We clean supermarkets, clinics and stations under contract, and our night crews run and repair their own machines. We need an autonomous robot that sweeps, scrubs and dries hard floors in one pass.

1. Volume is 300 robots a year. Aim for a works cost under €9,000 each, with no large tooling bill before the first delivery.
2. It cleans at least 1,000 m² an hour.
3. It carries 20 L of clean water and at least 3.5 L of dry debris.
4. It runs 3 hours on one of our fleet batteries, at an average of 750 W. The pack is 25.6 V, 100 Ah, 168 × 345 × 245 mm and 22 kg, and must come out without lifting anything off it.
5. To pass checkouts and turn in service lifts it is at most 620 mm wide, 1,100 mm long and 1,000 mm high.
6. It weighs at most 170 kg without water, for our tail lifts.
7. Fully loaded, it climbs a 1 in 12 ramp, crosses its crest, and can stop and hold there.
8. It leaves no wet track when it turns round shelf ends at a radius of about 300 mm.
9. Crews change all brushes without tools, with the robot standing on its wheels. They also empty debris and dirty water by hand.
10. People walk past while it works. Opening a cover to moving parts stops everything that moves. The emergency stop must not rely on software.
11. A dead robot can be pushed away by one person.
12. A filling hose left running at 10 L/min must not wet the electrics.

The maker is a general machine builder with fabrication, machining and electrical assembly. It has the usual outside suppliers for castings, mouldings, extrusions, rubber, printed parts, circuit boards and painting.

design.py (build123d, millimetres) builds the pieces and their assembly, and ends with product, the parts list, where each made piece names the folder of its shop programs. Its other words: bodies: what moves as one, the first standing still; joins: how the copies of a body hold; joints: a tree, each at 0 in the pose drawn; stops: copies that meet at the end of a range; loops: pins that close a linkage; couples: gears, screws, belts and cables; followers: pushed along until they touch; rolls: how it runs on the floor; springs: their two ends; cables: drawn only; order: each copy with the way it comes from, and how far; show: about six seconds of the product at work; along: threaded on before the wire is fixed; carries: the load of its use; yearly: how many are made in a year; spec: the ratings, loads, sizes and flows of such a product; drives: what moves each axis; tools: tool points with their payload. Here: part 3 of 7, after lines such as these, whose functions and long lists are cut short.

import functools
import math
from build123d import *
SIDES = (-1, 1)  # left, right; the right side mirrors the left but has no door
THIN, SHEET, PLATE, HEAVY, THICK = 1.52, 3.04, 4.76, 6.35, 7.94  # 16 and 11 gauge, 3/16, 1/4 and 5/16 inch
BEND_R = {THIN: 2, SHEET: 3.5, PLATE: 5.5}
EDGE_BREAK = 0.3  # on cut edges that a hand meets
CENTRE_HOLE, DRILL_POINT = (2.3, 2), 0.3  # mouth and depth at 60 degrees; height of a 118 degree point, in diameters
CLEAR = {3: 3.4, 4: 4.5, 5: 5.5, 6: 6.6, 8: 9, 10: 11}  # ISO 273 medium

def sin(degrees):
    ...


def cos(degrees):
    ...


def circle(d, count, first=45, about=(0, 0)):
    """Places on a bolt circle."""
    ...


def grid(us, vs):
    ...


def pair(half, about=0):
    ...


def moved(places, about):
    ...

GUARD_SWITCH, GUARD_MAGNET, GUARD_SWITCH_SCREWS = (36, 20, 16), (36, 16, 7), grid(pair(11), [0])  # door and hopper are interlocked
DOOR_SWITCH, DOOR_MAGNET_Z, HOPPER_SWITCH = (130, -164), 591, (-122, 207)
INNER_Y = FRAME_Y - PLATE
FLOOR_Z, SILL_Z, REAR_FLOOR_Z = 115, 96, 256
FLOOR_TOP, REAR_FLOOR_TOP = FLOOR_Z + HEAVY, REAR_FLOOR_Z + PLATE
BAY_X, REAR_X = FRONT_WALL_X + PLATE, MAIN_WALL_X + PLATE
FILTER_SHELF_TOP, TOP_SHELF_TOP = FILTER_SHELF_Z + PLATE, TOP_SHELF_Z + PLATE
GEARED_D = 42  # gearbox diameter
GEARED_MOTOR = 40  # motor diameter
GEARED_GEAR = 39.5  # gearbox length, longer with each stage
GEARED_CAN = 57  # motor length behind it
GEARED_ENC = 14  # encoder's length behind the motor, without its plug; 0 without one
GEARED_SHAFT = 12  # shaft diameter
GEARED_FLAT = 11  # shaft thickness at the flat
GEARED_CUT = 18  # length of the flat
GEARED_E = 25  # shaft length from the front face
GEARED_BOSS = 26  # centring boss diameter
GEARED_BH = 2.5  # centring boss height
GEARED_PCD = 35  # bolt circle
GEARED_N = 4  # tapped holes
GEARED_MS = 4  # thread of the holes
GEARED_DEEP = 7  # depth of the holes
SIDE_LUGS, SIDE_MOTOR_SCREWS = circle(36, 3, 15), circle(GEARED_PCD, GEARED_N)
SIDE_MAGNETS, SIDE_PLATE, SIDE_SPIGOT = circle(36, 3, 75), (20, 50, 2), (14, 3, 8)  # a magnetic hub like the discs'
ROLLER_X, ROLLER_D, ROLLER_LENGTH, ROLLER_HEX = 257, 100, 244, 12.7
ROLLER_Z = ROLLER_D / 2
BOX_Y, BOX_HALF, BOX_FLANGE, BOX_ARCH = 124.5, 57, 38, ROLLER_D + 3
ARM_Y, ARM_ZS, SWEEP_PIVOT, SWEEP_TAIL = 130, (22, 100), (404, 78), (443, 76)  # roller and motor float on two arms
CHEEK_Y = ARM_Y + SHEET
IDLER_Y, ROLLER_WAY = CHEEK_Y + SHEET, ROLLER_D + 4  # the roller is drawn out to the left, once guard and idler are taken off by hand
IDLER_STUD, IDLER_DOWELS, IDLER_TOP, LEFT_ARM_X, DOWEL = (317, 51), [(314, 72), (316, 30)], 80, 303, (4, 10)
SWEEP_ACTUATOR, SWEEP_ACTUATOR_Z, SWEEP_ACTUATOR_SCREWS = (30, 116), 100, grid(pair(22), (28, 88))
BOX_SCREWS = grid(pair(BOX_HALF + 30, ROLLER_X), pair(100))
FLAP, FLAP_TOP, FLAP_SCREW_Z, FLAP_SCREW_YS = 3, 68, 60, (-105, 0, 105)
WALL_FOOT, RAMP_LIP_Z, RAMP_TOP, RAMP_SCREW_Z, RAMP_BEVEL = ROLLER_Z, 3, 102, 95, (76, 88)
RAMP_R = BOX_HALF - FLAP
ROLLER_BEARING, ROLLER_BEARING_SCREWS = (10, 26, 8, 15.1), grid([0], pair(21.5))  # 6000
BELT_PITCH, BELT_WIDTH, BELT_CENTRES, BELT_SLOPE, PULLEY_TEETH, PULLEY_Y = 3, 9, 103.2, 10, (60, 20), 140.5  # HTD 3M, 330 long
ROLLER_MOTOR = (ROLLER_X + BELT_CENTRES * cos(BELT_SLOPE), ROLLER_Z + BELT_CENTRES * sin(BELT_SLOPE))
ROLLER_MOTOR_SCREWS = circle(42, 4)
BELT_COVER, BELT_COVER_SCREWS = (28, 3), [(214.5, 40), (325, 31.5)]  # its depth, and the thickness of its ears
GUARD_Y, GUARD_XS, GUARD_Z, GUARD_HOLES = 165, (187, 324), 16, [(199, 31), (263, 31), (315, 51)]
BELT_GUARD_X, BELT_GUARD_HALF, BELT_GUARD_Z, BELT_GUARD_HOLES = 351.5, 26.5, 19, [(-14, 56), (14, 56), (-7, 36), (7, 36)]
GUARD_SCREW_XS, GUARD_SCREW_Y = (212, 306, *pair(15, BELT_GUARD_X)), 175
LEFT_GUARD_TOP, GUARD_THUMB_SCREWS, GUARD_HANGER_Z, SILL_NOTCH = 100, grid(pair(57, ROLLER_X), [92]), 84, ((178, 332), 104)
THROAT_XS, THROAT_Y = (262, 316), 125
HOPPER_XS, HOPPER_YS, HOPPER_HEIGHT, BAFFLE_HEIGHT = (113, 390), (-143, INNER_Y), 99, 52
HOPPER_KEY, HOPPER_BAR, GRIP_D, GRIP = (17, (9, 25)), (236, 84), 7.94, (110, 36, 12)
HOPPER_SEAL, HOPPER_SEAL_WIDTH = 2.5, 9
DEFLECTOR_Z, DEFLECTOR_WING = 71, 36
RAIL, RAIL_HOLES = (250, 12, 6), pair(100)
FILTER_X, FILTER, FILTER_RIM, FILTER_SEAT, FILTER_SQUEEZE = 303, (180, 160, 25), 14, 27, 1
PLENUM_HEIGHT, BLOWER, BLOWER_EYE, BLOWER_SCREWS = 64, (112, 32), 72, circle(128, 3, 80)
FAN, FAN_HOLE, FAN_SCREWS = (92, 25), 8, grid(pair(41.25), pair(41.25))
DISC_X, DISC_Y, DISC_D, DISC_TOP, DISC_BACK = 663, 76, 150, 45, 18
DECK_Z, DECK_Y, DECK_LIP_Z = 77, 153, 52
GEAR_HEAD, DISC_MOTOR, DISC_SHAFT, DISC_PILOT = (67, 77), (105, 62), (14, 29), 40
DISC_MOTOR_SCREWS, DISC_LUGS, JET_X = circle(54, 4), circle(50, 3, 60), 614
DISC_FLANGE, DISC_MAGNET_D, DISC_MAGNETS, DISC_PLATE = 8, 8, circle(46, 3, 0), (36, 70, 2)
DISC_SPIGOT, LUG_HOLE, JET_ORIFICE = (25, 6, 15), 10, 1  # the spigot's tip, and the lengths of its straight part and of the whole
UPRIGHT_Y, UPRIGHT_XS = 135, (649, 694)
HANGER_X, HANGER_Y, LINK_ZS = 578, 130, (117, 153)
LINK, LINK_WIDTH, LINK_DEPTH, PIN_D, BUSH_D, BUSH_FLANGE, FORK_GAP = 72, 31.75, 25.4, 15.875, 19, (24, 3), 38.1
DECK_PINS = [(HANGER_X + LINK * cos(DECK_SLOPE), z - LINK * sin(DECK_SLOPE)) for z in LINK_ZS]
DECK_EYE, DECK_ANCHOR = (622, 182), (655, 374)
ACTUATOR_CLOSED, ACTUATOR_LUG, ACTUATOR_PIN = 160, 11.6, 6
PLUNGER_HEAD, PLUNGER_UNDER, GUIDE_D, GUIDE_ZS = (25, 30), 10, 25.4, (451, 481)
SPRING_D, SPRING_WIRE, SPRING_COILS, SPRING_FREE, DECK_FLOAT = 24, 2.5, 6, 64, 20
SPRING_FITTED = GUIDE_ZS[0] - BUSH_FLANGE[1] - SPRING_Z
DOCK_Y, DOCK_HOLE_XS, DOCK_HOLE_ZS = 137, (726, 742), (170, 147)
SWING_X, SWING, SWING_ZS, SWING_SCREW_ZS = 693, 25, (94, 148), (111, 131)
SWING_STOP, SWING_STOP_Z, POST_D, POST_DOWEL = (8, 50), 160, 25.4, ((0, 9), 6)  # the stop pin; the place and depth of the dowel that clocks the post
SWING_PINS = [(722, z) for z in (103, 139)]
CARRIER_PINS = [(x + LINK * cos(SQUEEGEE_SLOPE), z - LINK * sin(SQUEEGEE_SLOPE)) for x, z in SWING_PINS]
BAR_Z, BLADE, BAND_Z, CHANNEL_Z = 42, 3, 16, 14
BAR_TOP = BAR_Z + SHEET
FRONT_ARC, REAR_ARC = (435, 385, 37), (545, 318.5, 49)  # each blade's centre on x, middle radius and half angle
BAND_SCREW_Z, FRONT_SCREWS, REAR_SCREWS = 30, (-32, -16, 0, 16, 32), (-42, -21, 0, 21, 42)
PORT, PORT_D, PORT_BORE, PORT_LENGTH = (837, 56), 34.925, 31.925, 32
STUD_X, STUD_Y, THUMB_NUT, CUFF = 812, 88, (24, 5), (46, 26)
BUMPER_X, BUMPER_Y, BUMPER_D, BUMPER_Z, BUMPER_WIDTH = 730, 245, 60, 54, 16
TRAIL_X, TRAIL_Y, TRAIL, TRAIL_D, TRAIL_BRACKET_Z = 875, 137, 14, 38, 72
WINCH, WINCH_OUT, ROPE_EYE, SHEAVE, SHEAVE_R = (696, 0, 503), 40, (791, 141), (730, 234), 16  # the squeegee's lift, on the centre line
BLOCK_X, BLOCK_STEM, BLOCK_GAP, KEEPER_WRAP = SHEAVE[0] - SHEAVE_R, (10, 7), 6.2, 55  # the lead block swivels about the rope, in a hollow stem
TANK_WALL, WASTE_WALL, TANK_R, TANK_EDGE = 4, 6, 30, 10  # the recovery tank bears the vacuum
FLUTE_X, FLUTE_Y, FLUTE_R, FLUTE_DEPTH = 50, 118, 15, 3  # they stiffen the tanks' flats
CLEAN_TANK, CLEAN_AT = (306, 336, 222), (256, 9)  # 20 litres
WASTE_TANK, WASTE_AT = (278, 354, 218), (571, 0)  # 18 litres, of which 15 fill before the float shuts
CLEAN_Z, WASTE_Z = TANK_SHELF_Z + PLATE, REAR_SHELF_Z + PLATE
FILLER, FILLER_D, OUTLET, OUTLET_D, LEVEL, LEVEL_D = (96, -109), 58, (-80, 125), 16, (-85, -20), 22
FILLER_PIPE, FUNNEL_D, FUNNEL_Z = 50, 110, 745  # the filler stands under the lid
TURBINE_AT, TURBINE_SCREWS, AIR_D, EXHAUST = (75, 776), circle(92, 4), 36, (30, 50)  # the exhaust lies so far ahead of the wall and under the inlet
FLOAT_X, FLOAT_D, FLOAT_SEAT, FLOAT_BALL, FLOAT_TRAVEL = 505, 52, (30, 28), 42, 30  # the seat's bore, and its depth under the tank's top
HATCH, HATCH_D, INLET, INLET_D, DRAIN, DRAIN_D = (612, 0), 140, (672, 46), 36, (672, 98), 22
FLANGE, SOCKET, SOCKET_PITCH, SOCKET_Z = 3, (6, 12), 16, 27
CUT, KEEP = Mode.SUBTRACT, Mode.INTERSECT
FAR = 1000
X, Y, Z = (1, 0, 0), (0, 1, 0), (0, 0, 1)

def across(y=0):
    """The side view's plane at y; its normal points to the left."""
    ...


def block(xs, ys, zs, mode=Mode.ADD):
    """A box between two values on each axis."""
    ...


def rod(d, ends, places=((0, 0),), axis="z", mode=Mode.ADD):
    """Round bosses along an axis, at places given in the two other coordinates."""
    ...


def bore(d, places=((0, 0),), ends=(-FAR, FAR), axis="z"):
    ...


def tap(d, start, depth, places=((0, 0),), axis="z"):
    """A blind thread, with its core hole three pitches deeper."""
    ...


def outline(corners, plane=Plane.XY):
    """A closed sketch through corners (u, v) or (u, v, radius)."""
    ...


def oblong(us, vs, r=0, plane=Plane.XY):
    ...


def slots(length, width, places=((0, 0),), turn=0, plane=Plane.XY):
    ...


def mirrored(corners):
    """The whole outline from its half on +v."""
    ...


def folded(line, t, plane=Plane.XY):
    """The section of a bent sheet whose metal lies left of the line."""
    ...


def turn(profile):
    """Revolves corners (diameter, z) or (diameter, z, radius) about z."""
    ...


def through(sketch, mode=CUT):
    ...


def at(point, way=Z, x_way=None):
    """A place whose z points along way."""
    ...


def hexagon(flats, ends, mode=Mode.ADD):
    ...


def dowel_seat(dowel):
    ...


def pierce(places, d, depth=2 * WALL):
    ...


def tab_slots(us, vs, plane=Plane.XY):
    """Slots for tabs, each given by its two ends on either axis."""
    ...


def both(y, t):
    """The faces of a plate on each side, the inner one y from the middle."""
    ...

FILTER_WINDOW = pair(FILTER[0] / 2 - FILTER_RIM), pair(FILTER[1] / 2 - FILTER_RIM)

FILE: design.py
def make_side_plate():
    inside, outside, thick = SIDE_PLATE
    with BuildPart() as p:
        rod(outside, (-thick, 0))
        bore(inside)
        bore(LUG_HOLE, SIDE_LUGS)
    return p.part


def make_geared_gearbox():
    with BuildPart() as box:
        with Locations((0, 0, -GEARED_GEAR / 2)):
            Cylinder(GEARED_D / 2, GEARED_GEAR)
        chamfer(box.edges(), 0.4)
        with BuildSketch(Plane.XY.offset(-GEARED_DEEP - 1), Plane.XY.offset(2 - GEARED_GEAR)):
            Circle(GEARED_D / 2)
            Circle(GEARED_D / 2 - 0.4, mode=Mode.SUBTRACT)
        extrude(amount=0.5, mode=Mode.SUBTRACT)  # joints of front cover, ring gear and motor flange
        with Locations((0, 0, GEARED_BH / 2)):
            Cylinder(GEARED_BOSS / 2, GEARED_BH)
        with PolarLocations(GEARED_PCD / 2, GEARED_N, 45):
            Cylinder(GEARED_MS / 2, 2 * GEARED_DEEP, mode=Mode.SUBTRACT)
        Cylinder(GEARED_SHAFT / 2 + 0.1, 2 * GEARED_DEEP, mode=Mode.SUBTRACT)
    return box.part


def make_geared_motor():
    end = -GEARED_GEAR - GEARED_CAN
    with BuildPart() as motor:
        with Locations((0, 0, end + GEARED_CAN / 2)):
            Cylinder(GEARED_MOTOR / 2, GEARED_CAN)
        fillet(motor.edges().group_by(Axis.Z)[0], GEARED_MOTOR * 0.03)
        with Locations((0, 0, end + GEARED_CAN * 0.45)):
            Cylinder(GEARED_MOTOR / 2 + 0.08, GEARED_CAN * 0.6)  # flux ring rolled round the can
        if GEARED_ENC:
            with Locations((0, 0, end - GEARED_ENC / 2)):
                Cylinder(GEARED_MOTOR * 0.45, GEARED_ENC)  # encoder under its cap
            with Locations((0, -GEARED_MOTOR * 0.2, end - GEARED_ENC - 2)):
                Box(15, 5, 5)  # six-way plug
            with Locations((0, -GEARED_MOTOR * 0.2, end - GEARED_ENC - 3)):
                Box(13, 3.6, 4, mode=Mode.SUBTRACT)
        else:
            with Locations((0, 0, end - 1)):
                Cylinder(GEARED_MOTOR * 0.16, 2)  # rear bearing
            with Locations((GEARED_MOTOR * 0.33, 0, end - 2.5), (-GEARED_MOTOR * 0.33, 0, end - 2.5)):
                Box(0.5, GEARED_MOTOR * 0.09, 7)  # terminals
    return motor.part


def make_geared_shaft():
    with BuildPart() as shaft:
        with Locations((0, 0, (GEARED_E - GEARED_DEEP) / 2)):
            Cylinder(GEARED_SHAFT / 2, GEARED_E + GEARED_DEEP)
        chamfer(shaft.edges().group_by(Axis.Z)[-1], 0.4)
        with Locations((GEARED_FLAT, 0, GEARED_E - GEARED_CUT / 2)):
            Box(GEARED_SHAFT, GEARED_SHAFT, GEARED_CUT, mode=Mode.SUBTRACT)  # the flat
    return shaft.part


def make_flat_shaft(d, length):
    """A motor's shaft along -z, with a flat on +x for a set screw."""
    with BuildPart() as p:
        turn([(0, 6.9), (d - 0.02, 6.9), (d - 0.02, 0.4 - length), (d - 0.8, -length), (0, -length)])
        block((d / 2 - 1, FAR), pair(FAR), (-FAR, -5), CUT)
    return p.part


def roller_seat():
    bore(32.2, [(ROLLER_X, ROLLER_Z)])
    bore(4, moved([(v, u) for u, v in ROLLER_BEARING_SCREWS], (ROLLER_X, ROLLER_Z)))


def make_sweep_arm(driven):
    """An arm of the floating carriage. The driven one closes its end of the box; the left one stops short of the roller, and carries the idler."""
    (low, high), front, (x, z) = ARM_ZS, ROLLER_X - ROLLER_D / 2 - 1, SWEEP_TAIL
    with BuildPart() as p:
        extrude(outline([(front, low, 8), (ROLLER_X + 62, low, 20), (ROLLER_X + 128, 42, 20), (SWEEP_PIVOT[0] + 8, z - 13, 10), (x + 13, z - 13, 12), (x + 13, z + 13, 12),
                         (SWEEP_PIVOT[0] + 8, z + 15, 10), (ROLLER_X + 128, high, 20), (front, high, 46)]), SHEET)
        bore(8.4, [SWEEP_PIVOT, SWEEP_TAIL])
        if driven:  # the motor slides to tension the belt
            roller_seat()
            through(slots(29, 25, [ROLLER_MOTOR], BELT_SLOPE))
            through(slots(CLEAR[4] + 4, CLEAR[4], moved(ROLLER_MOTOR_SCREWS, ROLLER_MOTOR), BELT_SLOPE))
            bore(4, BELT_COVER_SCREWS)
        else:
            block((0, LEFT_ARM_X), pair(FAR), pair(FAR), CUT)
            bore(ROLLER_WAY, [(ROLLER_X, ROLLER_Z)])
            bore(dowel_seat(DOWEL), IDLER_DOWELS)
            bore(5, [IDLER_STUD])
    return p.part


def make_idler():
    """It closes the left end of the box. Two dowels place it and a thumb nut holds it; it comes off with its bearing, and the roller slides off its shaft."""
    r, low, rear = ROLLER_D / 2 + 1, ARM_ZS[0], GUARD_XS[1] - 0.5
    with BuildPart() as p:
        rod(2 * r, (0, SHEET), [(ROLLER_X, ROLLER_Z)])
        block(pair(FAR), (-FAR, low), pair(FAR), CUT)
        extrude(oblong((ROLLER_X, rear), (low, IDLER_TOP), 4), SHEET)
        roller_seat()
        bore(DOWEL[0] + 0.2, IDLER_DOWELS)
        bore(CLEAR[5], [IDLER_STUD])
    return p.part

def make_box_side():
    with BuildPart() as p:
        block(pair(BOX_HALF + PLATE, ROLLER_X), (WALL_FOOT, FLOOR_Z), (0, SHEET))
        bore(BOX_ARCH, [(ROLLER_X, ROLLER_Z)])
    return p.part


def make_box_wall(screw_z):
    """Drawn as the rear wall, about the roller's axis."""
    with BuildPart() as p:
        extrude(folded([(BOX_HALF + BOX_FLANGE, FLOOR_Z), (BOX_HALF, FLOOR_Z), (BOX_HALF, WALL_FOOT)], PLATE, across()), BOX_Y, both=True)
        bore(CLEAR[5], [(x - ROLLER_X, y) for x, y in BOX_SCREWS])
        bore(4 if screw_z == FLAP_SCREW_Z else CLEAR[4], grid(FLAP_SCREW_YS, [screw_z]), axis="x")
    return p.part


def make_sweep_actuator():
    """It stands on the main wall, on z = 0; its rod leaves toward -y."""
    (side, length), height = SWEEP_ACTUATOR, SWEEP_TAIL[0] - REAR_X
    with BuildPart() as p:
        extrude(oblong(pair(28), (20, length - 20), 4), FLANGE)
        extrude(oblong(pair(side / 2), (0, height + side / 2), 4, across()), -length)
        bore(12.1, [(0, height)], (0, 50), "y")
        bore(CLEAR[4], SWEEP_ACTUATOR_SCREWS)
    return p.part


def make_sweep_rod():
    with BuildPart() as p:
        turn([(0, 0), (10, 0), (12, 1), (12, 52), (0, 52)])
    return p.part


def make_front_flap():
    edge = [(148, FLAP_TOP), (148, 12), (120, 12), (100, 22)]
    with BuildPart() as p:
        extrude(outline([*edge, *[(-u, v) for u, v in reversed(edge)]]), FLAP)
        bore(CLEAR[4], grid(FLAP_SCREW_YS, [FLAP_SCREW_Z]))
    return p.part


def make_flap_strip():
    with BuildPart() as p:
        extrude(oblong(pair(125), pair(8, FLAP_SCREW_Z), 2), THIN)
        bore(CLEAR[4], grid(FLAP_SCREW_YS, [FLAP_SCREW_Z]))
    return p.part


RAMP_HALF = BOX_Y - 0.5


def make_ramp():
    """The rear flap lines the wall and curls under the roller to a feather edge, so that no ledge meets the debris. It folds back over a threshold."""
    with BuildPart() as p:
        block((RAMP_R, BOX_HALF), pair(RAMP_HALF), (WALL_FOOT, RAMP_TOP))
        revolve(oblong((RAMP_R, BOX_HALF), pair(RAMP_HALF), plane=Plane.XY.offset(WALL_FOOT)), Axis((0, 0, ROLLER_Z), Y), 59)
        block(pair(FAR), pair(FAR), (-FAR, RAMP_LIP_Z), CUT)
        bore(CLEAR[4], grid(FLAP_SCREW_YS, [RAMP_SCREW_Z]), axis="x")
    return p.part


RAMP_STRIP = [(0, RAMP_BEVEL[0]), (0, RAMP_TOP), (-PLATE, RAMP_TOP), (-PLATE, RAMP_BEVEL[1]), (-0.4, RAMP_BEVEL[0])]


def make_ramp_strip():
    """It clamps the flap; its bevel leads the debris on into the throat."""
    with BuildPart() as p:
        extrude(outline(RAMP_STRIP, across()), RAMP_HALF, both=True)
        bore(4, grid(FLAP_SCREW_YS, [RAMP_SCREW_Z]), axis="x")
    return p.part


def guard_section(y):
    return folded([(-INNER_Y + 1, FLOOR_Z), (THIN - y, FLOOR_Z), (THIN - y, 0)][::-1], THIN, Plane.YZ)


def make_sweep_guard(side):
    """The right one is screwed to the floor. The left one hangs on two thumb screws, and comes off sideways under the sill."""
    front, rear = GUARD_XS
    with BuildPart() as p:
        if side > 0:
            extrude(guard_section(GUARD_Y), rear)
            block((0, front + THIN + BEND_R[THIN] + 3), pair(FAR), pair(FAR), CUT)
            extrude(folded([(front, 16 - GUARD_Y), (front, -GUARD_Y), (front + 20, -GUARD_Y)], THIN), FLOOR_Z - 8)
            bore(CLEAR[4], grid(GUARD_SCREW_XS[:2], [-GUARD_SCREW_Y]))
            mirror(about=Plane.XZ, mode=Mode.REPLACE)
        else:
            extrude(folded([(front, 16 - GUARD_Y), (front, -GUARD_Y), (rear, -GUARD_Y)], THIN), LEFT_GUARD_TOP)
            bore(CLEAR[4], GUARD_THUMB_SCREWS, axis="y")
        block(pair(FAR), pair(FAR), (-1, GUARD_Z), CUT)
        bore(3.4, GUARD_HOLES, axis="y")
    return p.part


def make_belt_guard():
    with BuildPart() as p:
        extrude(guard_section(GUARD_Y - THIN), BELT_GUARD_HALF, both=True)
        through(outline([(-BELT_GUARD_HALF, FAR), (-BELT_GUARD_HALF, BELT_GUARD_Z, 4), (BELT_GUARD_HALF, BELT_GUARD_Z, 4), (BELT_GUARD_HALF, FAR)], across()), KEEP)
        bore(CLEAR[4], BELT_GUARD_HOLES, axis="y")
        bore(CLEAR[4], [(x - BELT_GUARD_X, -GUARD_SCREW_Y) for x in GUARD_SCREW_XS[2:]])
    return p.part


HOUSING_FLANGE, SHAFT_FLAT = 5, (4.5, 8)  # the flat's distance from the axis, and its length
ROLLER_HOUSING = [(ROLLER_BEARING[1] + 0.8, -9), (31, -9), (32, -8.5), (32, 0), (53, 0), (53, HOUSING_FLANGE), (21, HOUSING_FLANGE), (21, 0), (ROLLER_BEARING[1] - 0.01, 0), (ROLLER_BEARING[1] - 0.01, -8.6)]
HEX_ENDS, ROLLER_ENDS = (ROLLER_BEARING[2] + 0.2 - IDLER_Y, CHEEK_Y - ROLLER_BEARING[2] - 0.2), (-IDLER_Y - 2, PULLEY_Y + 19)
HEX_CORNERS = ROLLER_HEX / cos(30)
IDLER_JOURNAL = ROLLER_BEARING[0] - 0.02  # f7, so that the idler's 6000 bearing slides off by hand
ROLLER_SHAFT = [(0, ROLLER_ENDS[0]), (IDLER_JOURNAL - 1, ROLLER_ENDS[0]), (IDLER_JOURNAL, ROLLER_ENDS[0] + 0.5), (IDLER_JOURNAL, HEX_ENDS[0]), (HEX_CORNERS + 0.2, HEX_ENDS[0]), (HEX_CORNERS + 0.2, HEX_ENDS[1]),
                (10, HEX_ENDS[1]), (10, ROLLER_ENDS[1] - 0.5), (9, ROLLER_ENDS[1]), (0, ROLLER_ENDS[1])]


def make_roller_housing():
    with BuildPart() as p:
        turn(ROLLER_HOUSING)
        bore(CLEAR[4], ROLLER_BEARING_SCREWS)
    return p.part


def make_roller_shaft():
    with BuildPart() as p:
        turn(ROLLER_SHAFT)
        hexagon(ROLLER_HEX, pair(FAR), KEEP)
        block((-FAR, -SHAFT_FLAT[0]), pair(FAR), (PULLEY_Y, PULLEY_Y + SHAFT_FLAT[1]), CUT)
    return p.part


def make_roller():
    """Six spiral rows of tufts on a core with a hexagon bore."""
    half = ROLLER_LENGTH / 2
    with BuildPart() as p:
        rod(48, pair(half))
        with Locations(*[Rot(0, 0, 60 * row + 4 * k) * at((20, 0, (k - 7.5) * 15.4), X) for row in range(6) for k in range(16)]):
            Cone(3, 5, ROLLER_D / 2 - 20.25, align=(Align.CENTER, Align.CENTER, Align.MIN))
        hexagon(ROLLER_HEX - 0.04, pair(FAR), CUT)
        hexagon(ROLLER_HEX + 0.2, (12 - half, FAR), CUT)  # only a short land grips, so that a hand pulls it off
    return p.part


def pulley_d(teeth):
    return teeth * BELT_PITCH / math.pi - 0.76


PULLEY_HUB, PULLEY_FACE, PULLEY_FLANGE = 7.5, 10.3, 1.2


def make_pulley(teeth, hole, hub):
    d, low = pulley_d(teeth), PULLEY_HUB + PULLEY_FLANGE
    with BuildPart() as p:
        rod(d, (low, low + PULLEY_FACE))
        bore(2, circle(d - 0.6, teeth))
        for z in (PULLEY_HUB, low + PULLEY_FACE):
            rod(d + 4.5, (z, z + PULLEY_FLANGE))
        rod(hub, (0, PULLEY_HUB))
        bore(hole)
        bore(4, [(0, PULLEY_HUB / 2)], (-FAR, 0), "x")
    return p.part


def make_belt():
    """About the roller's pulley."""
    big, small = (pulley_d(teeth) / 2 for teeth in PULLEY_TEETH)
    lean = math.degrees(math.asin((big - small) / BELT_CENTRES))
    with BuildPart() as p:
        for back, mode in ((1.2, Mode.ADD), (0, CUT)):
            a, b = Vector(sin(lean), cos(lean)) * (big + back), Vector(BELT_CENTRES, 0) + Vector(sin(lean), cos(lean)) * (small + back)
            with BuildSketch():
                with BuildLine():
                    mirror(Line(a, b), Plane.XZ)
                    ThreePointArc(a, (-big - back, 0), (a.X, -a.Y))
                    ThreePointArc(b, (BELT_CENTRES + small + back, 0), (b.X, -b.Y))
                make_face()
            extrude(amount=BELT_WIDTH / 2, both=True, mode=mode)
    return p.part


def make_belt_cover():
    """A trough under the belt and round both its ends. It floats with the cheek, and stands off the motor's screws."""
    depth, ear = BELT_COVER
    with BuildPart() as p:
        extrude(outline([(221, 80), (221, 16.2, 26), (263, 16.2), (375.5, 57), (375.5, 80)]), depth)
        through(outline([(223, FAR), (223, 18.2, 24), (262.6, 18.2), (373.5, 58.4), (373.5, FAR)]))
        block((336, FAR), pair(FAR), (depth - ear, FAR), CUT)
        for corners in ([(208, 33, 3), (222, 33), (222, 47), (208, 47, 3)], [(317, 26, 3), (333, 26, 3), (333, 42.5), (317, 37)]):
            extrude(outline(corners, Plane.XY.offset(depth - ear)), ear)
        bore(CLEAR[4], BELT_COVER_SCREWS)
    return p.part


def make_roller_motor():
    with BuildPart() as p:
        turn([(8.2, -2), (24.8, -2), (24.8, 0), (57, 0), (57, 12), (55, 12), (55, 76), (57, 76), (57, 104, 3), (0, 104), (0, 7), (8.2, 7)])
        bore(4, ROLLER_MOTOR_SCREWS, (0, 9))
    return p.part


def make_hopper_body():
    front, rear = HOPPER_XS
    with BuildPart() as p:
        extrude(folded([(front, HOPPER_HEIGHT), (front, 0), (rear, 0), (rear, HOPPER_HEIGHT)], THIN, across(HOPPER_YS[1] - THIN)), HOPPER_YS[1] - HOPPER_YS[0] - 2 * THIN)
        through(oblong(THROAT_XS, pair(THROAT_Y), 5))
        bore(CLEAR[4], moved(GUARD_SWITCH_SCREWS, (HOPPER_SWITCH[0], HOPPER_SWITCH[1] - FLOOR_TOP)), pair(2 * THIN, rear), "x")  # for the guard's magnet
    return p.part


def make_hopper_end():
    """Its ear keeps a reversed hopper out of the door's opening."""
    r, (front, rear), (reach, (low, high)) = BEND_R[THIN] + THIN, HOPPER_XS, HOPPER_KEY
    with BuildPart() as p:
        extrude(outline([(front, HOPPER_HEIGHT), (front, 0, r), (rear, 0, r), (rear, low), (rear + reach, low, 3), (rear + reach, high, 3), (rear, high), (rear, HOPPER_HEIGHT)]), THIN)
    return p.part


def make_hopper_baffle():
    """A wall of the throat, whose lip keeps the debris from falling back."""
    with BuildPart() as p:
        extrude(folded([(14, BAFFLE_HEIGHT + 10), (0, BAFFLE_HEIGHT - 4), (0, THIN)], THIN, across()), (HOPPER_YS[1] - HOPPER_YS[0]) / 2 - THIN, both=True)
    return p.part


def make_hopper_deflector():
    """It stands on its corner over the throat, and turns the debris over both baffles."""
    with BuildPart() as p:
        extrude(folded([(0, DEFLECTOR_WING), (0, 0), (DEFLECTOR_WING, 0)], THIN, across()), (HOPPER_YS[1] - HOPPER_YS[0]) / 2 - THIN, both=True)
    return p.part


def make_hopper_handle():
    width, reach, r = GRIP
    with BuildPart() as p:
        with BuildLine():
            path = FilletPolyline((-width / 2, 0), (-width / 2, -reach), (width / 2, -reach), (width / 2, 0), radius=r)
        with BuildSketch(Plane(path @ 0, z_dir=path % 0)):
            Circle(GRIP_D / 2)
        sweep()
    return p.part


HOPPER_BAR_LENGTH = HOPPER_YS[1] - HOPPER_YS[0] - 2 * THIN


def make_hopper_bar():
    """The hopper is carried by this, over its middle."""
    with BuildPart() as p:
        rod(GRIP_D, pair(HOPPER_BAR_LENGTH / 2))
    return p.part


def make_hopper_seal():
    """It hangs under the filter shelf, and the hopper's rim slides on it."""
    (front, rear), half = HOPPER_XS, HOPPER_SEAL_WIDTH / 2
    with BuildPart() as p:
        extrude(oblong((front - half, rear + half), (HOPPER_YS[0] - half, HOPPER_YS[1]), 2), -HOPPER_SEAL)
        through(oblong((front + half, rear - half), (HOPPER_YS[0] + half, HOPPER_YS[1] - HOPPER_SEAL_WIDTH), 2))
    return p.part


def make_rail():
    with BuildPart() as p:
        extrude(outline(mirrored([(-RAIL[0] / 2, 2), (12 - RAIL[0] / 2, RAIL[1] / 2), (RAIL[0] / 2 - 12, RAIL[1] / 2), (RAIL[0] / 2, 2)])), RAIL[2])
        bore(4, grid(RAIL_HOLES, [0]))
    return p.part


def make_filter():
    """It is drawn out by its tab through the door, and knocked clean."""
    (front, _), (_, half) = FILTER_WINDOW
    with BuildPart() as p:
        extrude(oblong(pair(FILTER[0] / 2), pair(FILTER[1] / 2), 3), FILTER[2])
        through(oblong(*FILTER_WINDOW))
        pleats = [(front - 2 + 6.5 * k, 2 + 18 * (k % 2)) for k in range(25)]
        extrude(outline([*pleats, *[(x, z + 3) for x, z in reversed(pleats)]], across()), half + 2, both=True)
        extrude(oblong(pair(20), (-FILTER[1] / 2 - 22, -half - 4), 5, Plane.XY.offset(FILTER[2] / 2 - 2)), 4)
    return p.part


PLENUM_X, PLENUM_YS, PLENUM_TOP = FILTER[0] / 2 + 0.3, (-FILTER[1] / 2 - 3.5, FILTER[1] / 2), PLENUM_HEIGHT - THIN  # inside the housing


def plenum_section(out, y=0):
    """The inside of the housing, or so far out from it."""
    half, top, r = PLENUM_X + out, PLENUM_TOP + out, BEND_R[THIN] + out
    return outline([(-half, 0), (half, 0), (half, top, r), (-half, top, r)], across(y))


def make_filter_housing():
    """A duct from the shelf to the blower; the filter slides in between two seats from the door."""
    with BuildPart() as p:
        extrude(folded([(-PLENUM_X, 0), (-PLENUM_X, PLENUM_TOP), (PLENUM_X, PLENUM_TOP), (PLENUM_X, 0)], THIN, across(PLENUM_YS[1])), PLENUM_YS[1] - PLENUM_YS[0])
        bore(BLOWER_EYE)
        bore(3.2, BLOWER_SCREWS)
    return p.part


def make_filter_end():
    with BuildPart() as p:
        extrude(plenum_section(THIN, PLENUM_YS[1] + THIN), THIN)
    return p.part


def make_filter_seat(upper):
    """Its flange closes the housing toward the door, and its bend leads the filter in."""
    (near, far), z = PLENUM_YS, FILTER_SEAT + (FILTER[2] - FILTER_SQUEEZE) * upper
    with BuildPart() as p:
        extrude(folded([(near, PLENUM_TOP), (near, z), (far, z)] if upper else [(far, z), (near, z), (near, 0)], THIN, Plane.YZ), PLENUM_X, both=True)
        through(plenum_section(0), KEEP)
        through(oblong(*FILTER_WINDOW, 8))
    return p.part


def make_blower():
    """It draws through its foot and blows toward +y."""
    d, high = BLOWER
    with BuildPart() as p:
        rod(d, (0, high))
        block((-d / 2, -8), (0, d / 2 + 4), (0, high))
        for x, y in BLOWER_SCREWS:
            extrude(slots(26, 12, [(0.89 * x, 0.89 * y)], math.degrees(math.atan2(y, x))), FLANGE)
        bore(d - 4, ends=(2, high - 2))
        block((2 - d / 2, -10), (0, FAR), (2, high - 2), CUT)
        bore(BLOWER_EYE, ends=(0, 2))
        rod(40, (10, high))  # motor
        rod(3, (4, high), circle(BLOWER_EYE + 14, 24))  # blades
        bore(CLEAR[4], BLOWER_SCREWS, (0, FLANGE))
    return p.part


def make_fan():
    """Its finger guard faces the inside."""
    with BuildPart() as p:
        extrude(oblong(pair(FAN[0] / 2), pair(FAN[0] / 2), 7), FAN[1])
        bore(FAN[0] - 5)
        rod(36, (2, FAN[1]))
        with Locations(*[Rot(0, 0, k * 360 / 7) * Pos(30, 0, FAN[1] / 2) * Rot(35, 0, 0) for k in range(7)]):
            Box(28, 18, 1.5)
        guard = (FAN[1] - 2, FAN[1])
        for d in (50, 64, 78):
            turn([(d - 4, guard[0]), (d, guard[0]), (d, guard[1]), (d - 4, guard[1])])
        block(pair(FAN[0] / 2), pair(1.5), guard)
        block(pair(1.5), pair(FAN[0] / 2), guard)
        bore(CLEAR[4], FAN_SCREWS)
    return p.part


# ================================================================ scrub deck and its lift
DECK_UNDER = DECK_Z - SHEET
TOWER_TAB, TOWER_TAB_XS, CHEEK_EDGE = 14, (630, 654), 11
DISCS = [(DISC_X, side * DISC_Y) for side in SIDES]
JETS = grid([JET_X], pair(DISC_Y))


def cheek_slots(xs, length):
    tab_slots([pair(length / 2, x) for x in xs], both(FORK_GAP / 2, SHEET))


def make_deck():
    """Its rear edge follows the discs, so that the squeegee lifts past it at any swing."""
    lip = DECK_Y - SHEET - BEND_R[SHEET] - 3
    with BuildPart() as p:
        extrude(folded([(DECK_Y, DECK_LIP_Z), (DECK_Y, DECK_Z), (-DECK_Y, DECK_Z), (-DECK_Y, DECK_LIP_Z)], SHEET, Plane.YZ), FAR)
        through(outline(mirrored([(616, 16, 4), (594, 28, 4), (594, 115, 8), (612, lip), (612, FAR), (715, FAR), (715, lip), (739, 84, 30), (728, 46, 10), (670, 32, 6)])), KEEP)
        bore(DISC_PILOT + 0.3, DISCS)
        bore(CLEAR[5], [place for disc in DISCS for place in moved(DISC_MOTOR_SCREWS, disc)])
        bore(CLEAR[6], JETS)
        cheek_slots(TOWER_TAB_XS, TOWER_TAB)
    return p.part


def make_tower_cheek():
    x, z = DECK_EYE
    with BuildPart() as p:
        extrude(outline([(618, DECK_Z), (664, DECK_Z), (663, 153, 8), (x + 12, z + 11, 6), (x - 11, z + 11, 8), (x - 11, 150, 8)]), SHEET)
        for tab in TOWER_TAB_XS:
            block(pair(TOWER_TAB / 2, tab), (DECK_UNDER + 0.5, DECK_Z), (0, SHEET))
        bore(8.4, DECK_PINS)
        bore(ACTUATOR_PIN + 0.3, [DECK_EYE])
    return p.part


def make_deck_upright():
    """A channel that shields the gear head."""
    half = (UPRIGHT_XS[1] - UPRIGHT_XS[0]) / 2
    with BuildPart() as p:
        extrude(folded([(-half, 20), (-half, 0), (half, 0), (half, 20)], SHEET), GEAR_HEAD[1] - 1)
        bore(CLEAR[6], grid([0], (30, 64)), axis="y")
        through(slots(13, 5, [(5, 11)], 115, across()))
    return p.part


def make_disc_motor():
    (head, neck), (can, high) = GEAR_HEAD, DISC_MOTOR
    with BuildPart() as p:
        turn([(20.2, -3), (DISC_PILOT, -3), (DISC_PILOT, 0), (head, 0), (head, 14), (head - 2, 14), (head - 2, neck - 12), (head, neck - 12), (head, neck), (can, neck, 2),
              (can, neck + high, 5), (0, neck + high), (0, 12), (20.2, 12)])
        bore(5, DISC_MOTOR_SCREWS, (0, 12))
        pierce([Rot(0, 0, -75) * at((can / 2, 0, neck + 20), X)], 5, 2)  # breather
    return p.part


def make_disc_shaft():
    d, length = DISC_SHAFT
    with BuildPart() as p:
        turn([(0, 11.9), (20, 11.9), (20, -6), (d - 0.02, -6), (d - 0.02, 0.5 - length), (d - 1, -length), (0, -length)])
        block((0, d / 2 + 2), pair(2.5), (3 - length, -9))  # key 5 x 5, DIN 6885
        bore(5, ends=(-length, 14 - length))
    return p.part


DISC_HUB_LENGTH, DISC_KEYWAY = DECK_Z - 6 - DISC_TOP, DISC_SHAFT[0] / 2 + 2.3
SPIGOT_D = DISC_PLATE[0] - 0.4
DISC_HUB = [(22, -DISC_SPIGOT[2]), (DISC_SPIGOT[0], -DISC_SPIGOT[2]), (SPIGOT_D, -DISC_SPIGOT[1]), (SPIGOT_D, 0), (62, 0), (62, DISC_FLANGE), (30, DISC_FLANGE), (30, DISC_HUB_LENGTH),
            (DISC_SHAFT[0] + 0.8, DISC_HUB_LENGTH), (DISC_SHAFT[0], DISC_HUB_LENGTH - 0.4), (DISC_SHAFT[0], 2.5), (22, 2.5)]


def make_disc_hub():
    """The cone centres the brush by feel; a turn brings three screw heads into its holes, and three magnets hold it up."""
    with BuildPart() as p:
        turn(DISC_HUB)
        block((0, DISC_KEYWAY), pair(2.5), pair(FAR), CUT)
        bore(5, DISC_LUGS)
        bore(DISC_MAGNET_D + 0.1, DISC_MAGNETS)
    return p.part


def make_disc_magnet():
    with BuildPart() as p:
        rod(DISC_MAGNET_D, (0, DISC_FLANGE))
    return p.part


def make_disc_brush():
    low, trough = DISC_TOP - DISC_BACK, 2 * (DISC_X - JET_X)
    with BuildPart() as p:
        turn([(DISC_PLATE[0], low), (DISC_D, low, 3), (DISC_D, DISC_TOP, 7), (trough + 14, DISC_TOP), (trough + 10, DISC_TOP - 8), (trough - 10, DISC_TOP - 8), (trough - 14, DISC_TOP), (DISC_PLATE[0], DISC_TOP)])
        rod(2.6, (0, low), circle(118, 36) + circle(78, 24))
        root, tip = Vector(70, 0, low + 1), Vector(DISC_Y - 1.35, 0, 0.25)  # the outer row splays under the deck until both tracks meet
        with Locations(*[Rot(0, 0, k * 7.5) * at(root, tip - root, Y) for k in range(48)]):
            Cylinder(1.3, (tip - root).length, align=(Align.CENTER, Align.CENTER, Align.MIN))
        bore(6, circle(trough + 5, 6, 0))  # the water runs from the trough to the bristles
        bore(DISC_PLATE[1], ends=(DISC_TOP - DISC_PLATE[2], DISC_TOP))
        bore(LUG_HOLE, DISC_LUGS)
    return p.part


def make_disc_plate():
    inside, outside, thick = DISC_PLATE
    with BuildPart() as p:
        rod(outside, (-thick, 0))
        bore(inside)
        bore(LUG_HOLE, DISC_LUGS)
    return p.part


def make_jet():
    """Its orifice takes 0.3 bar, so that both discs get the same water."""
    with BuildPart() as p:
        hexagon(11, (0, 5))
        turn([(0, -10), (6, -10), (6, 0), (7, 5), (7, 12), (8.5, 12), (7, 20), (0, 20)])
        bore(3, ends=(-8, FAR))
        bore(JET_ORIFICE)
    return p.part


def make_link():
    """Its first eye is on z, and it reaches along x."""
    with BuildPart() as p:
        extrude(slots(LINK + LINK_DEPTH, LINK_DEPTH, [(LINK / 2, 0)]), LINK_WIDTH / 2, both=True)
        bore(BUSH_D, grid((0, LINK), [0]))
    return p.part


BUSH_BORE, BUSH_SEAT = 16.1, BUSH_D + 0.09  # the bore closes by 0.1 when the bush is pressed in
BUSH = [(BUSH_BORE, -11), (BUSH_D - 0.8, -11), (BUSH_SEAT, -10), (BUSH_SEAT, 0), (BUSH_FLANGE[0], 0), (BUSH_FLANGE[0], BUSH_FLANGE[1]),
        (BUSH_BORE + 1, BUSH_FLANGE[1]), (BUSH_BORE, BUSH_FLANGE[1] - 0.5)]


def make_bush():
    with BuildPart() as p:
        turn(BUSH)
    return p.part


def pin_profile(half):
    return [(0, -half), (PIN_D - 1, -half), (PIN_D, 0.5 - half), (PIN_D, half - 0.5), (PIN_D - 1, half), (0, half)]


def make_link_pin():
    with BuildPart() as p:
        turn(pin_profile(FORK_GAP / 2))
        for side in SIDES:
            tap(8, side * FORK_GAP / 2, -side * 12)
    return p.part


def make_cross_shaft():
    with BuildPart() as p:
        turn(pin_profile(HANGER_Y))
        for side in SIDES:
            tap(8, side * HANGER_Y, -side * 16)
    return p.part


SPACER = (16.65, 19.05, HANGER_Y - FORK_GAP / 2 - 0.15)  # 3/4 inch tube


def make_shaft_spacer():
    with BuildPart() as p:
        rod(SPACER[1], (0, SPACER[2]))
        bore(SPACER[0])
    return p.part


def make_actuator():
    """Its rear eye is the origin, with the pin along y; the rod leaves toward -z, and the motor lies on +y."""
    with BuildPart() as p:
        rod(16, pair(ACTUATOR_LUG / 2), axis="y")
        block(pair(8), pair(ACTUATOR_LUG / 2), (-14, 0))
        extrude(slots(64, 32, [(0, 16)], 90, Plane.XY.offset(-14)), -26)
        rod(26, (16 - ACTUATOR_CLOSED, -40))
        rod(29, (-92, -40), [(0, 32)])
        bore(16.2, ends=(-FAR, -40))
        bore(ACTUATOR_PIN + 0.1, axis="y")
    return p.part


def make_actuator_rod():
    with BuildPart() as p:
        turn([(0, -8), (13, -8), (16, -6), (16, ACTUATOR_CLOSED - 41), (0, ACTUATOR_CLOSED - 41)])
        bore(ACTUATOR_PIN + 0.1, axis="y")
    return p.part


def make_clevis_pin(grip):
    """ISO 2341 pin, with a groove for its clip."""
    with BuildPart() as p:
        turn([(0, 2), (10, 2), (10, 0), (ACTUATOR_PIN, 0), (ACTUATOR_PIN, -grip), (5, -grip), (5, -grip - 0.75), (ACTUATOR_PIN, -grip - 0.75), (ACTUATOR_PIN, -grip - 2.5), (5, -grip - 3), (0, -grip - 3)])
    return p.part


def make_e_clip():
    with BuildPart() as p:
        rod(11, (0, 0.7))
        bore(5)
        block((-FAR, 0), pair(2.05), pair(FAR), CUT)
    return p.part


def make_sheave():
    """A grooved wheel for the 2 mm rope."""
    r, hub = SHEAVE_R, BLOCK_GAP / 2 - 0.1
    with BuildPart() as p:
        turn([(ACTUATOR_PIN + 0.1, -hub), (12, -hub), (12, -2.8), (2 * r + 4, -2.8), (2 * r + 4, -1.8), (2 * r - 2.1, -0.9), (2 * r - 2.1, 0.9), (2 * r + 4, 1.8), (2 * r + 4, 2.8),
              (12, 2.8), (12, hub), (ACTUATOR_PIN + 0.1, hub)])
    return p.part


def make_block_stem():
    """Its collar lies under the floor at z = 0, and the rope runs down its bore."""
    d, hole = BLOCK_STEM
    with BuildPart() as p:
        turn([(hole, -5.5), (d - 0.1, -5.5), (d - 0.1, -2), (14, -2), (14, 0), (d, 0), (d, 10), (hole + 1, 10), (hole, 9)])
    return p.part


def make_block_shell():
    """It swivels on the stem and follows the rope. Cheeks and keeper stand closer to the sheave than a quarter of the rope's thickness."""
    r, drop, half = SHEAVE_R + 2.5, SHEAVE[1] - REAR_FLOOR_Z, BLOCK_GAP / 2
    hub = [(SHEAVE_R, drop)]
    with BuildPart() as p:
        rod(2 * r + 4, pair(half + 1.5), hub, "y")
        extrude(outline([hub[0], (SHEAVE_R - 40 * cos(KEEPER_WRAP), drop - 40 * sin(KEEPER_WRAP)), (60, drop - 40), (60, 0), (SHEAVE_R, 0)], across(half)), BLOCK_GAP, mode=CUT)
        rod(14, (-14, -2.1))
        block(pair(FAR), pair(FAR), (-2.1, FAR), CUT)
        bore(2 * r, hub, pair(half), "y")
        bore(BLOCK_STEM[0], ends=(-5.6, 0))
        bore(BLOCK_GAP - 0.2, ends=(-14, 0))
        bore(4, ends=(drop, 0))
        rod(ACTUATOR_PIN, pair(half + 3), hub, "y")
    return p.part


PLUNGER_TOP = GUIDE_ZS[1] + BUSH_FLANGE[1] - DECK_ANCHOR[1]
PLUNGER_NECK = PLUNGER_HEAD[1] - PLUNGER_UNDER
PLUNGER_STOP = PLUNGER_NECK + SPRING_FITTED - DECK_FLOAT
PLUNGER = [(0, -PLUNGER_UNDER), (PLUNGER_HEAD[0] - 1, -PLUNGER_UNDER), (PLUNGER_HEAD[0], 0.5 - PLUNGER_UNDER), (PLUNGER_HEAD[0], PLUNGER_NECK), (18, PLUNGER_NECK),
           (18, PLUNGER_STOP), (PIN_D, PLUNGER_STOP), (PIN_D, PLUNGER_TOP - 0.5), (PIN_D - 1, PLUNGER_TOP), (0, PLUNGER_TOP)]
PLUNGER_SLOT = (12, 10)  # width, and floor above the pin


def make_plunger():
    """The actuator pushes the deck down through this and its spring."""
    with BuildPart() as p:
        turn(PLUNGER)
        block(pair(FAR), pair(PLUNGER_SLOT[0] / 2), (-FAR, PLUNGER_SLOT[1]), CUT)
        bore(ACTUATOR_PIN + 0.1, axis="y")
        tap(8, PLUNGER_TOP, -16)
    return p.part


GUIDE_LENGTH = GUIDE_ZS[1] - GUIDE_ZS[0]
GUIDE = [(BUSH_D + 0.8, 0), (GUIDE_D, 0), (GUIDE_D, GUIDE_LENGTH), (BUSH_D + 0.8, GUIDE_LENGTH), (BUSH_D, GUIDE_LENGTH - 0.4), (BUSH_D, 0.4)]


def make_plunger_guide():
    with BuildPart() as p:
        turn(GUIDE)
    return p.part


def make_deck_spring():
    with BuildPart() as p:
        rod(SPRING_D, (0, SPRING_FITTED))
        bore(SPRING_D - 2 * SPRING_WIRE)
    return p.part


def make_charge_contact():
    with BuildPart() as p:
        block((-16, 13), pair(11), (0, 22))
        block((13, 17), pair(7), (4, 18))
        bore(4, grid(pair((DOCK_HOLE_XS[1] - DOCK_HOLE_XS[0]) / 2), [0]))
    return p.part


# ================================================================ squeegee
POST_Z = SWING_ZS[0] - BUSH_FLANGE[1]
POST_JOURNAL, POST_LENGTH = SWING_ZS[1] + BUSH_FLANGE[1] + 0.3 - POST_Z, REAR_FLOOR_Z - POST_Z
SWING_POST = [(0, 0), (PIN_D - 1, 0), (PIN_D, 0.5), (PIN_D, POST_JOURNAL), (POST_D, POST_JOURNAL), (POST_D, POST_LENGTH), (0, POST_LENGTH)]


def make_swing_post():
    """A pin through it stops the swing, between the cheeks of the swing arm."""
    with BuildPart() as p:
        turn(SWING_POST)
        tap(8, 0, 16)
        tap(10, POST_LENGTH, -20)
        bore(dowel_seat(SWING_STOP), [(0, SWING_STOP_Z - POST_Z)], axis="x")
        floor = POST_LENGTH - POST_DOWEL[1]
        bore(dowel_seat(DOWEL), POST_DOWEL[:1], (floor, POST_LENGTH))
        with Locations((*POST_DOWEL[0], floor)):  # the drill's point
            Cone(0, dowel_seat(DOWEL) / 2, DRILL_POINT * DOWEL[0], align=(Align.CENTER, Align.CENTER, Align.MAX), mode=CUT)
    return p.part


def make_swing_block():
    with BuildPart() as p:
        block(pair(LINK_DEPTH / 2), pair(FORK_GAP / 2), SWING_ZS)
        bore(BUSH_D)
        bore(5, grid([0], SWING_SCREW_ZS), axis="y")
    return p.part


def make_swing_cheek():
    with BuildPart() as p:
        extrude(oblong((SWING_X - 11, SWING_PINS[0][0] + 12), (SWING_PINS[0][1] - 11, SWING_STOP_Z + SWING_STOP[0]), 8), SHEET)
        bore(CLEAR[5], grid([SWING_X], SWING_SCREW_ZS))
        bore(8.4, SWING_PINS)
    return p.part


CARRIER_TOP, CARRIER_TAB, CARRIER_TAB_X = BAR_TOP + SHEET, 20, 797


def make_carrier():
    """Its forks are open to the rear: the squeegee slips out of them when it hooks on something."""
    with BuildPart() as p:
        extrude(outline(mirrored([(778, 40, 8), (783, 135, 4), (800, 135, 4), (824, 88, 8), (815, 62, 20)])), SHEET)
        through(slots(40 + CLEAR[6], CLEAR[6], grid([STUD_X + 20], pair(STUD_Y))))
        cheek_slots([CARRIER_TAB_X], CARRIER_TAB)
    return p.part


def make_carrier_cheek():
    x, top = CARRIER_PINS[0][0], ROPE_EYE[1] + 8
    with BuildPart() as p:
        extrude(outline([(x - CHEEK_EDGE, CARRIER_TOP), (x + 22, CARRIER_TOP), (x + 12, 100, 20), (x + CHEEK_EDGE, top, 9), (x - CHEEK_EDGE, top, 9)]), SHEET)
        block(pair(CARRIER_TAB / 2, CARRIER_TAB_X), (BAR_TOP + 0.5, CARRIER_TOP), (0, SHEET))
        bore(8.4, CARRIER_PINS)
        bore(ACTUATOR_PIN + 0.3, [ROPE_EYE])
    return p.part


def on_arc(arc, off, angle):
    centre, r, _ = arc
    return centre + (r + off) * cos(angle), (r + off) * sin(angle)


def make_squeegee_bar():
    front, rear = on_arc(FRONT_ARC, -4, FRONT_ARC[2] - 1), on_arc(REAR_ARC, 4, REAR_ARC[2] + 1)
    with BuildPart() as p:
        with BuildSketch():
            with BuildLine():
                ThreePointArc(front, on_arc(FRONT_ARC, -4, 0), (front[0], -front[1]))
                ThreePointArc(rear, on_arc(REAR_ARC, 4, 0), (rear[0], -rear[1]))
                mirror(FilletPolyline(front, (BUMPER_X - 17, BUMPER_Y), (BUMPER_X + 1, BUMPER_Y + 17), rear, radius=9), Plane.XZ)
            make_face()
        extrude(amount=SHEET, dir=Z)
        bore(PORT_BORE, [PORT])
        bore(CLEAR[6], grid([BUMPER_X], pair(BUMPER_Y)))
    return p.part


LAYERS = {"wall": (BLADE / 2, PLATE, CHANNEL_Z), "blade": (-BLADE / 2, BLADE, 0), "band": (-BLADE / 2 - THIN, THIN, BAND_Z)}  # offset toward the channel, thickness, lower edge

def make_strip(front, layer):
    """A wall, blade or clamp band of the squeegee, rolled about z."""
    (_, r, half), way, (off, t, low) = FRONT_ARC if front else REAR_ARC, 1 if front else -1, LAYERS[layer]
    with BuildPart() as p:
        revolve(oblong((r + way * off, r + way * (off + t)), (low, BAR_Z), plane=Plane.XZ.rotated((0, 0, -half))), Axis.Z, 2 * half)
        pierce([Rot(0, 0, angle) * at((r, 0, BAND_SCREW_Z), X) for angle in (FRONT_SCREWS if front else REAR_SCREWS)], 4 if layer == "wall" else CLEAR[4])
        if front and layer == "blade":  # notches let the water in
            with Locations(*[Rot(0, 0, angle) * Pos(r, 0, 0) for angle in range(-12, 13, 8)]):
                Box(4 * BLADE, 6, 10, mode=CUT)
    return p.part


def make_band(front):
    with BuildPart() as p:
        add(make_strip(front, "band"))
        chamfer([edge for face in p.faces().sort_by(SortBy.AREA)[-2:] for edge in face.outer_wire().edges()], EDGE_BREAK)
    return p.part


def make_port():
    with BuildPart() as p:
        rod(PORT_D, (0, PORT_LENGTH))
        bore(PORT_BORE)
    return p.part


def make_stud():
    with BuildPart() as p:
        turn([(0, 0), (6, 0), (6, 24.4), (4.8, 25), (0, 25)])
    return p.part


def make_thumb_nut():
    with BuildPart() as p:
        rod(THUMB_NUT[0], (0, THUMB_NUT[1]))
        bore(1.6, circle(THUMB_NUT[0] + 0.6, 24))
        bore(6)
    return p.part


def make_cuff():
    """The suction hose's end, with its clip."""
    with BuildPart() as p:
        rod(CUFF[0] - 3, (0, CUFF[1]))
        rod(CUFF[0] - 1, (5, 14))
        block((20, 27), pair(7), (5, 14))
        bore(PORT_D - 0.9)
    return p.part


SLEEVE_COLLAR, SLEEVE_LENGTH = BUMPER_Z - BAR_TOP, BUMPER_Z - BAR_TOP + BUMPER_WIDTH + 0.4
BUMPER_SLEEVE = [(6.4, 0), (15, 0), (15, SLEEVE_COLLAR), (9.8, SLEEVE_COLLAR), (9.8, SLEEVE_LENGTH - 0.4), (9, SLEEVE_LENGTH), (6.4, SLEEVE_LENGTH)]
BUMPER = [(10, 0), (BUMPER_D - 3, 0), (BUMPER_D, 1.5), (BUMPER_D, BUMPER_WIDTH - 1.5), (BUMPER_D - 3, BUMPER_WIDTH), (10, BUMPER_WIDTH)]


def make_bumper_sleeve():
    with BuildPart() as p:
        turn(BUMPER_SLEEVE)
    return p.part


def make_bumper_roller():
    with BuildPart() as p:
        turn(BUMPER)
    return p.part


def make_trail_bracket():
    """It holds the castor so far back that the wheel swivels all round behind the rear band."""
    under = TRAIL_BRACKET_Z - SHEET
    with BuildPart() as p:
        extrude(folded([(811, BAR_TOP), (831, BAR_TOP), (845, under), (TRAIL_X + 14, under)], SHEET, across()), 16, both=True)
        bore(8.4, [(TRAIL_X, 0)])
    return p.part


def make_trail_stem():
    with BuildPart() as p:
        turn([(0, 47), (7.9, 47), (7.9, 53.1), (21, 53.1), (21, 56.5), (8, 56.5), (8, 84.4), (6.8, 85), (0, 85)])
    return p.part


def make_trail_fork():
    with BuildPart() as p:
        extrude(outline([(-11, 53, 3), (13, 53, 3), (TRAIL + 7, 13, 6), (TRAIL - 9, 13, 6), (-11, 42, 3)], across()), 10.5, both=True)
        block(pair(FAR), pair(8), (0, 45), CUT)
        rod(6, pair(13), [(TRAIL, TRAIL_D / 2)], "y")
        bore(8, ends=(46.9, FAR))
    return p.part


def make_trail_wheel():
    with BuildPart() as p:
        turn([(6.1, -7.8), (16, -7.8), (16, -6.5), (TRAIL_D, -6.5, 3), (TRAIL_D, 6.5, 3), (16, 6.5), (16, 7.8), (6.1, 7.8)])
    return p.part


def make_knob():
    with BuildPart() as p:
        turn([(8, 0), (15, 0), (17, 8), (36, 9), (36, 16, 2), (14, 18), (8, 18)])
        bore(10, circle(40, 7))
    return p.part


# ================================================================ water, air and supply
def tank_body(size, inset, lengthwise=False):
    """Its bottom's middle is the origin. The flutes of its top run across, or lengthwise beside a hatch."""
    with BuildPart() as p:
        extrude(oblong(pair(size[0] / 2 - inset), pair(size[1] / 2 - inset), TANK_R - inset, Plane.XY.offset(inset)), size[2] - 2 * inset)
        fillet(p.edges().group_by(Axis.Z)[0] + p.edges().group_by(Axis.Z)[-1], TANK_EDGE - inset)
        off = FLUTE_R - FLUTE_DEPTH
        bore(2 * (FLUTE_R + inset), grid(pair(FLUTE_X), pair(size[1] / 2 + off)))
        bore(2 * (FLUTE_R + inset), grid(pair(FLUTE_X), [-off]), axis="y")
        bore(2 * (FLUTE_R + inset), grid(pair(FLUTE_Y if lengthwise else FLUTE_X), [size[2] + off]), axis="x" if lengthwise else "y")
    return p.part


def make_clean_tank():
    with BuildPart() as p:
        add(tank_body(CLEAN_TANK, 0))
        add(tank_body(CLEAN_TANK, TANK_WALL), mode=CUT)
        bore(FILLER_D, [FILLER], (CLEAN_TANK[2] / 2, FAR))
        bore(LEVEL_D, [LEVEL], (CLEAN_TANK[2] / 2, FAR))
        bore(OUTLET_D, [OUTLET], (-1, CLEAN_TANK[2] / 2))
    return p.part


FLOAT, WASTE_TOP = (FLOAT_X, TURBINE_AT[0]), WASTE_Z + WASTE_TANK[2]
WASTE_LOW_HOLES, WASTE_TOP_HOLES = ([(d, (x - WASTE_AT[0], y)) for d, (x, y) in holes] for holes in (((INLET_D, INLET), (DRAIN_D, DRAIN)), ((HATCH_D, HATCH), (FLOAT_D, FLOAT))))
WASTE_TOP_HOLES += [(LEVEL_D, LEVEL)]


def make_waste_tank():
    """Its hatch is in the top, under the lid: a hand reaches the float and the whole floor."""
    with BuildPart() as p:
        add(tank_body(WASTE_TANK, 0, lengthwise=True))
        add(tank_body(WASTE_TANK, WASTE_WALL, lengthwise=True), mode=CUT)
        for holes, end in ((WASTE_LOW_HOLES, -1), (WASTE_TOP_HOLES, FAR)):
            for d, place in holes:
                bore(d, [place], (WASTE_TANK[2] / 2, end))
    return p.part


def make_neck(d):
    """A weld neck for a hole of diameter d."""
    with BuildPart() as p:
        turn([(d - 7, -WASTE_WALL), (d - 0.4, -WASTE_WALL), (d - 0.4, 0), (d + 18, 0), (d + 18, 3), (d + 6, 3), (d + 6, 20), (d - 7, 20)])
    return p.part


def make_cap(d):
    with BuildPart() as p:
        turn([(d + 6, 6), (d + 14, 6), (d + 14, 24, 2), (0, 24), (0, 20), (d + 6, 20)])
        extrude(slots(0.8 * d, 8, plane=Plane.XY.offset(24)), 8)
    return p.part


FUNNEL_FOOT = CLEAN_Z + CLEAN_TANK[2] - 14 - FUNNEL_Z


def make_filler():
    """A funnel on a pipe, with a vent tube inside; its mouth is at z = 20, and its collar stands on the grommet in the top shelf."""
    d, collar, foot = FUNNEL_D, TOP_SHELF_TOP + 3 - FUNNEL_Z + 20, FUNNEL_FOOT + 20
    with BuildPart() as p:
        turn([(FILLER_PIPE - 5, foot), (FILLER_PIPE - 2, foot), (FILLER_PIPE, foot + 3), (FILLER_PIPE, collar), (62, collar), (62, collar + 3), (FILLER_PIPE, collar + 3), (FILLER_PIPE, -62),
              (d, -26), (d, 20), (d - 13, 20), (d - 13, 0), (d - 5, -4), (d - 5, -24.5), (FILLER_PIPE - 5, -60.5)])
        rod(9, (foot + 8, 10), [(19.5, 0)])
        bore(6, [(19.5, 0)], (foot, 10))
    return p.part
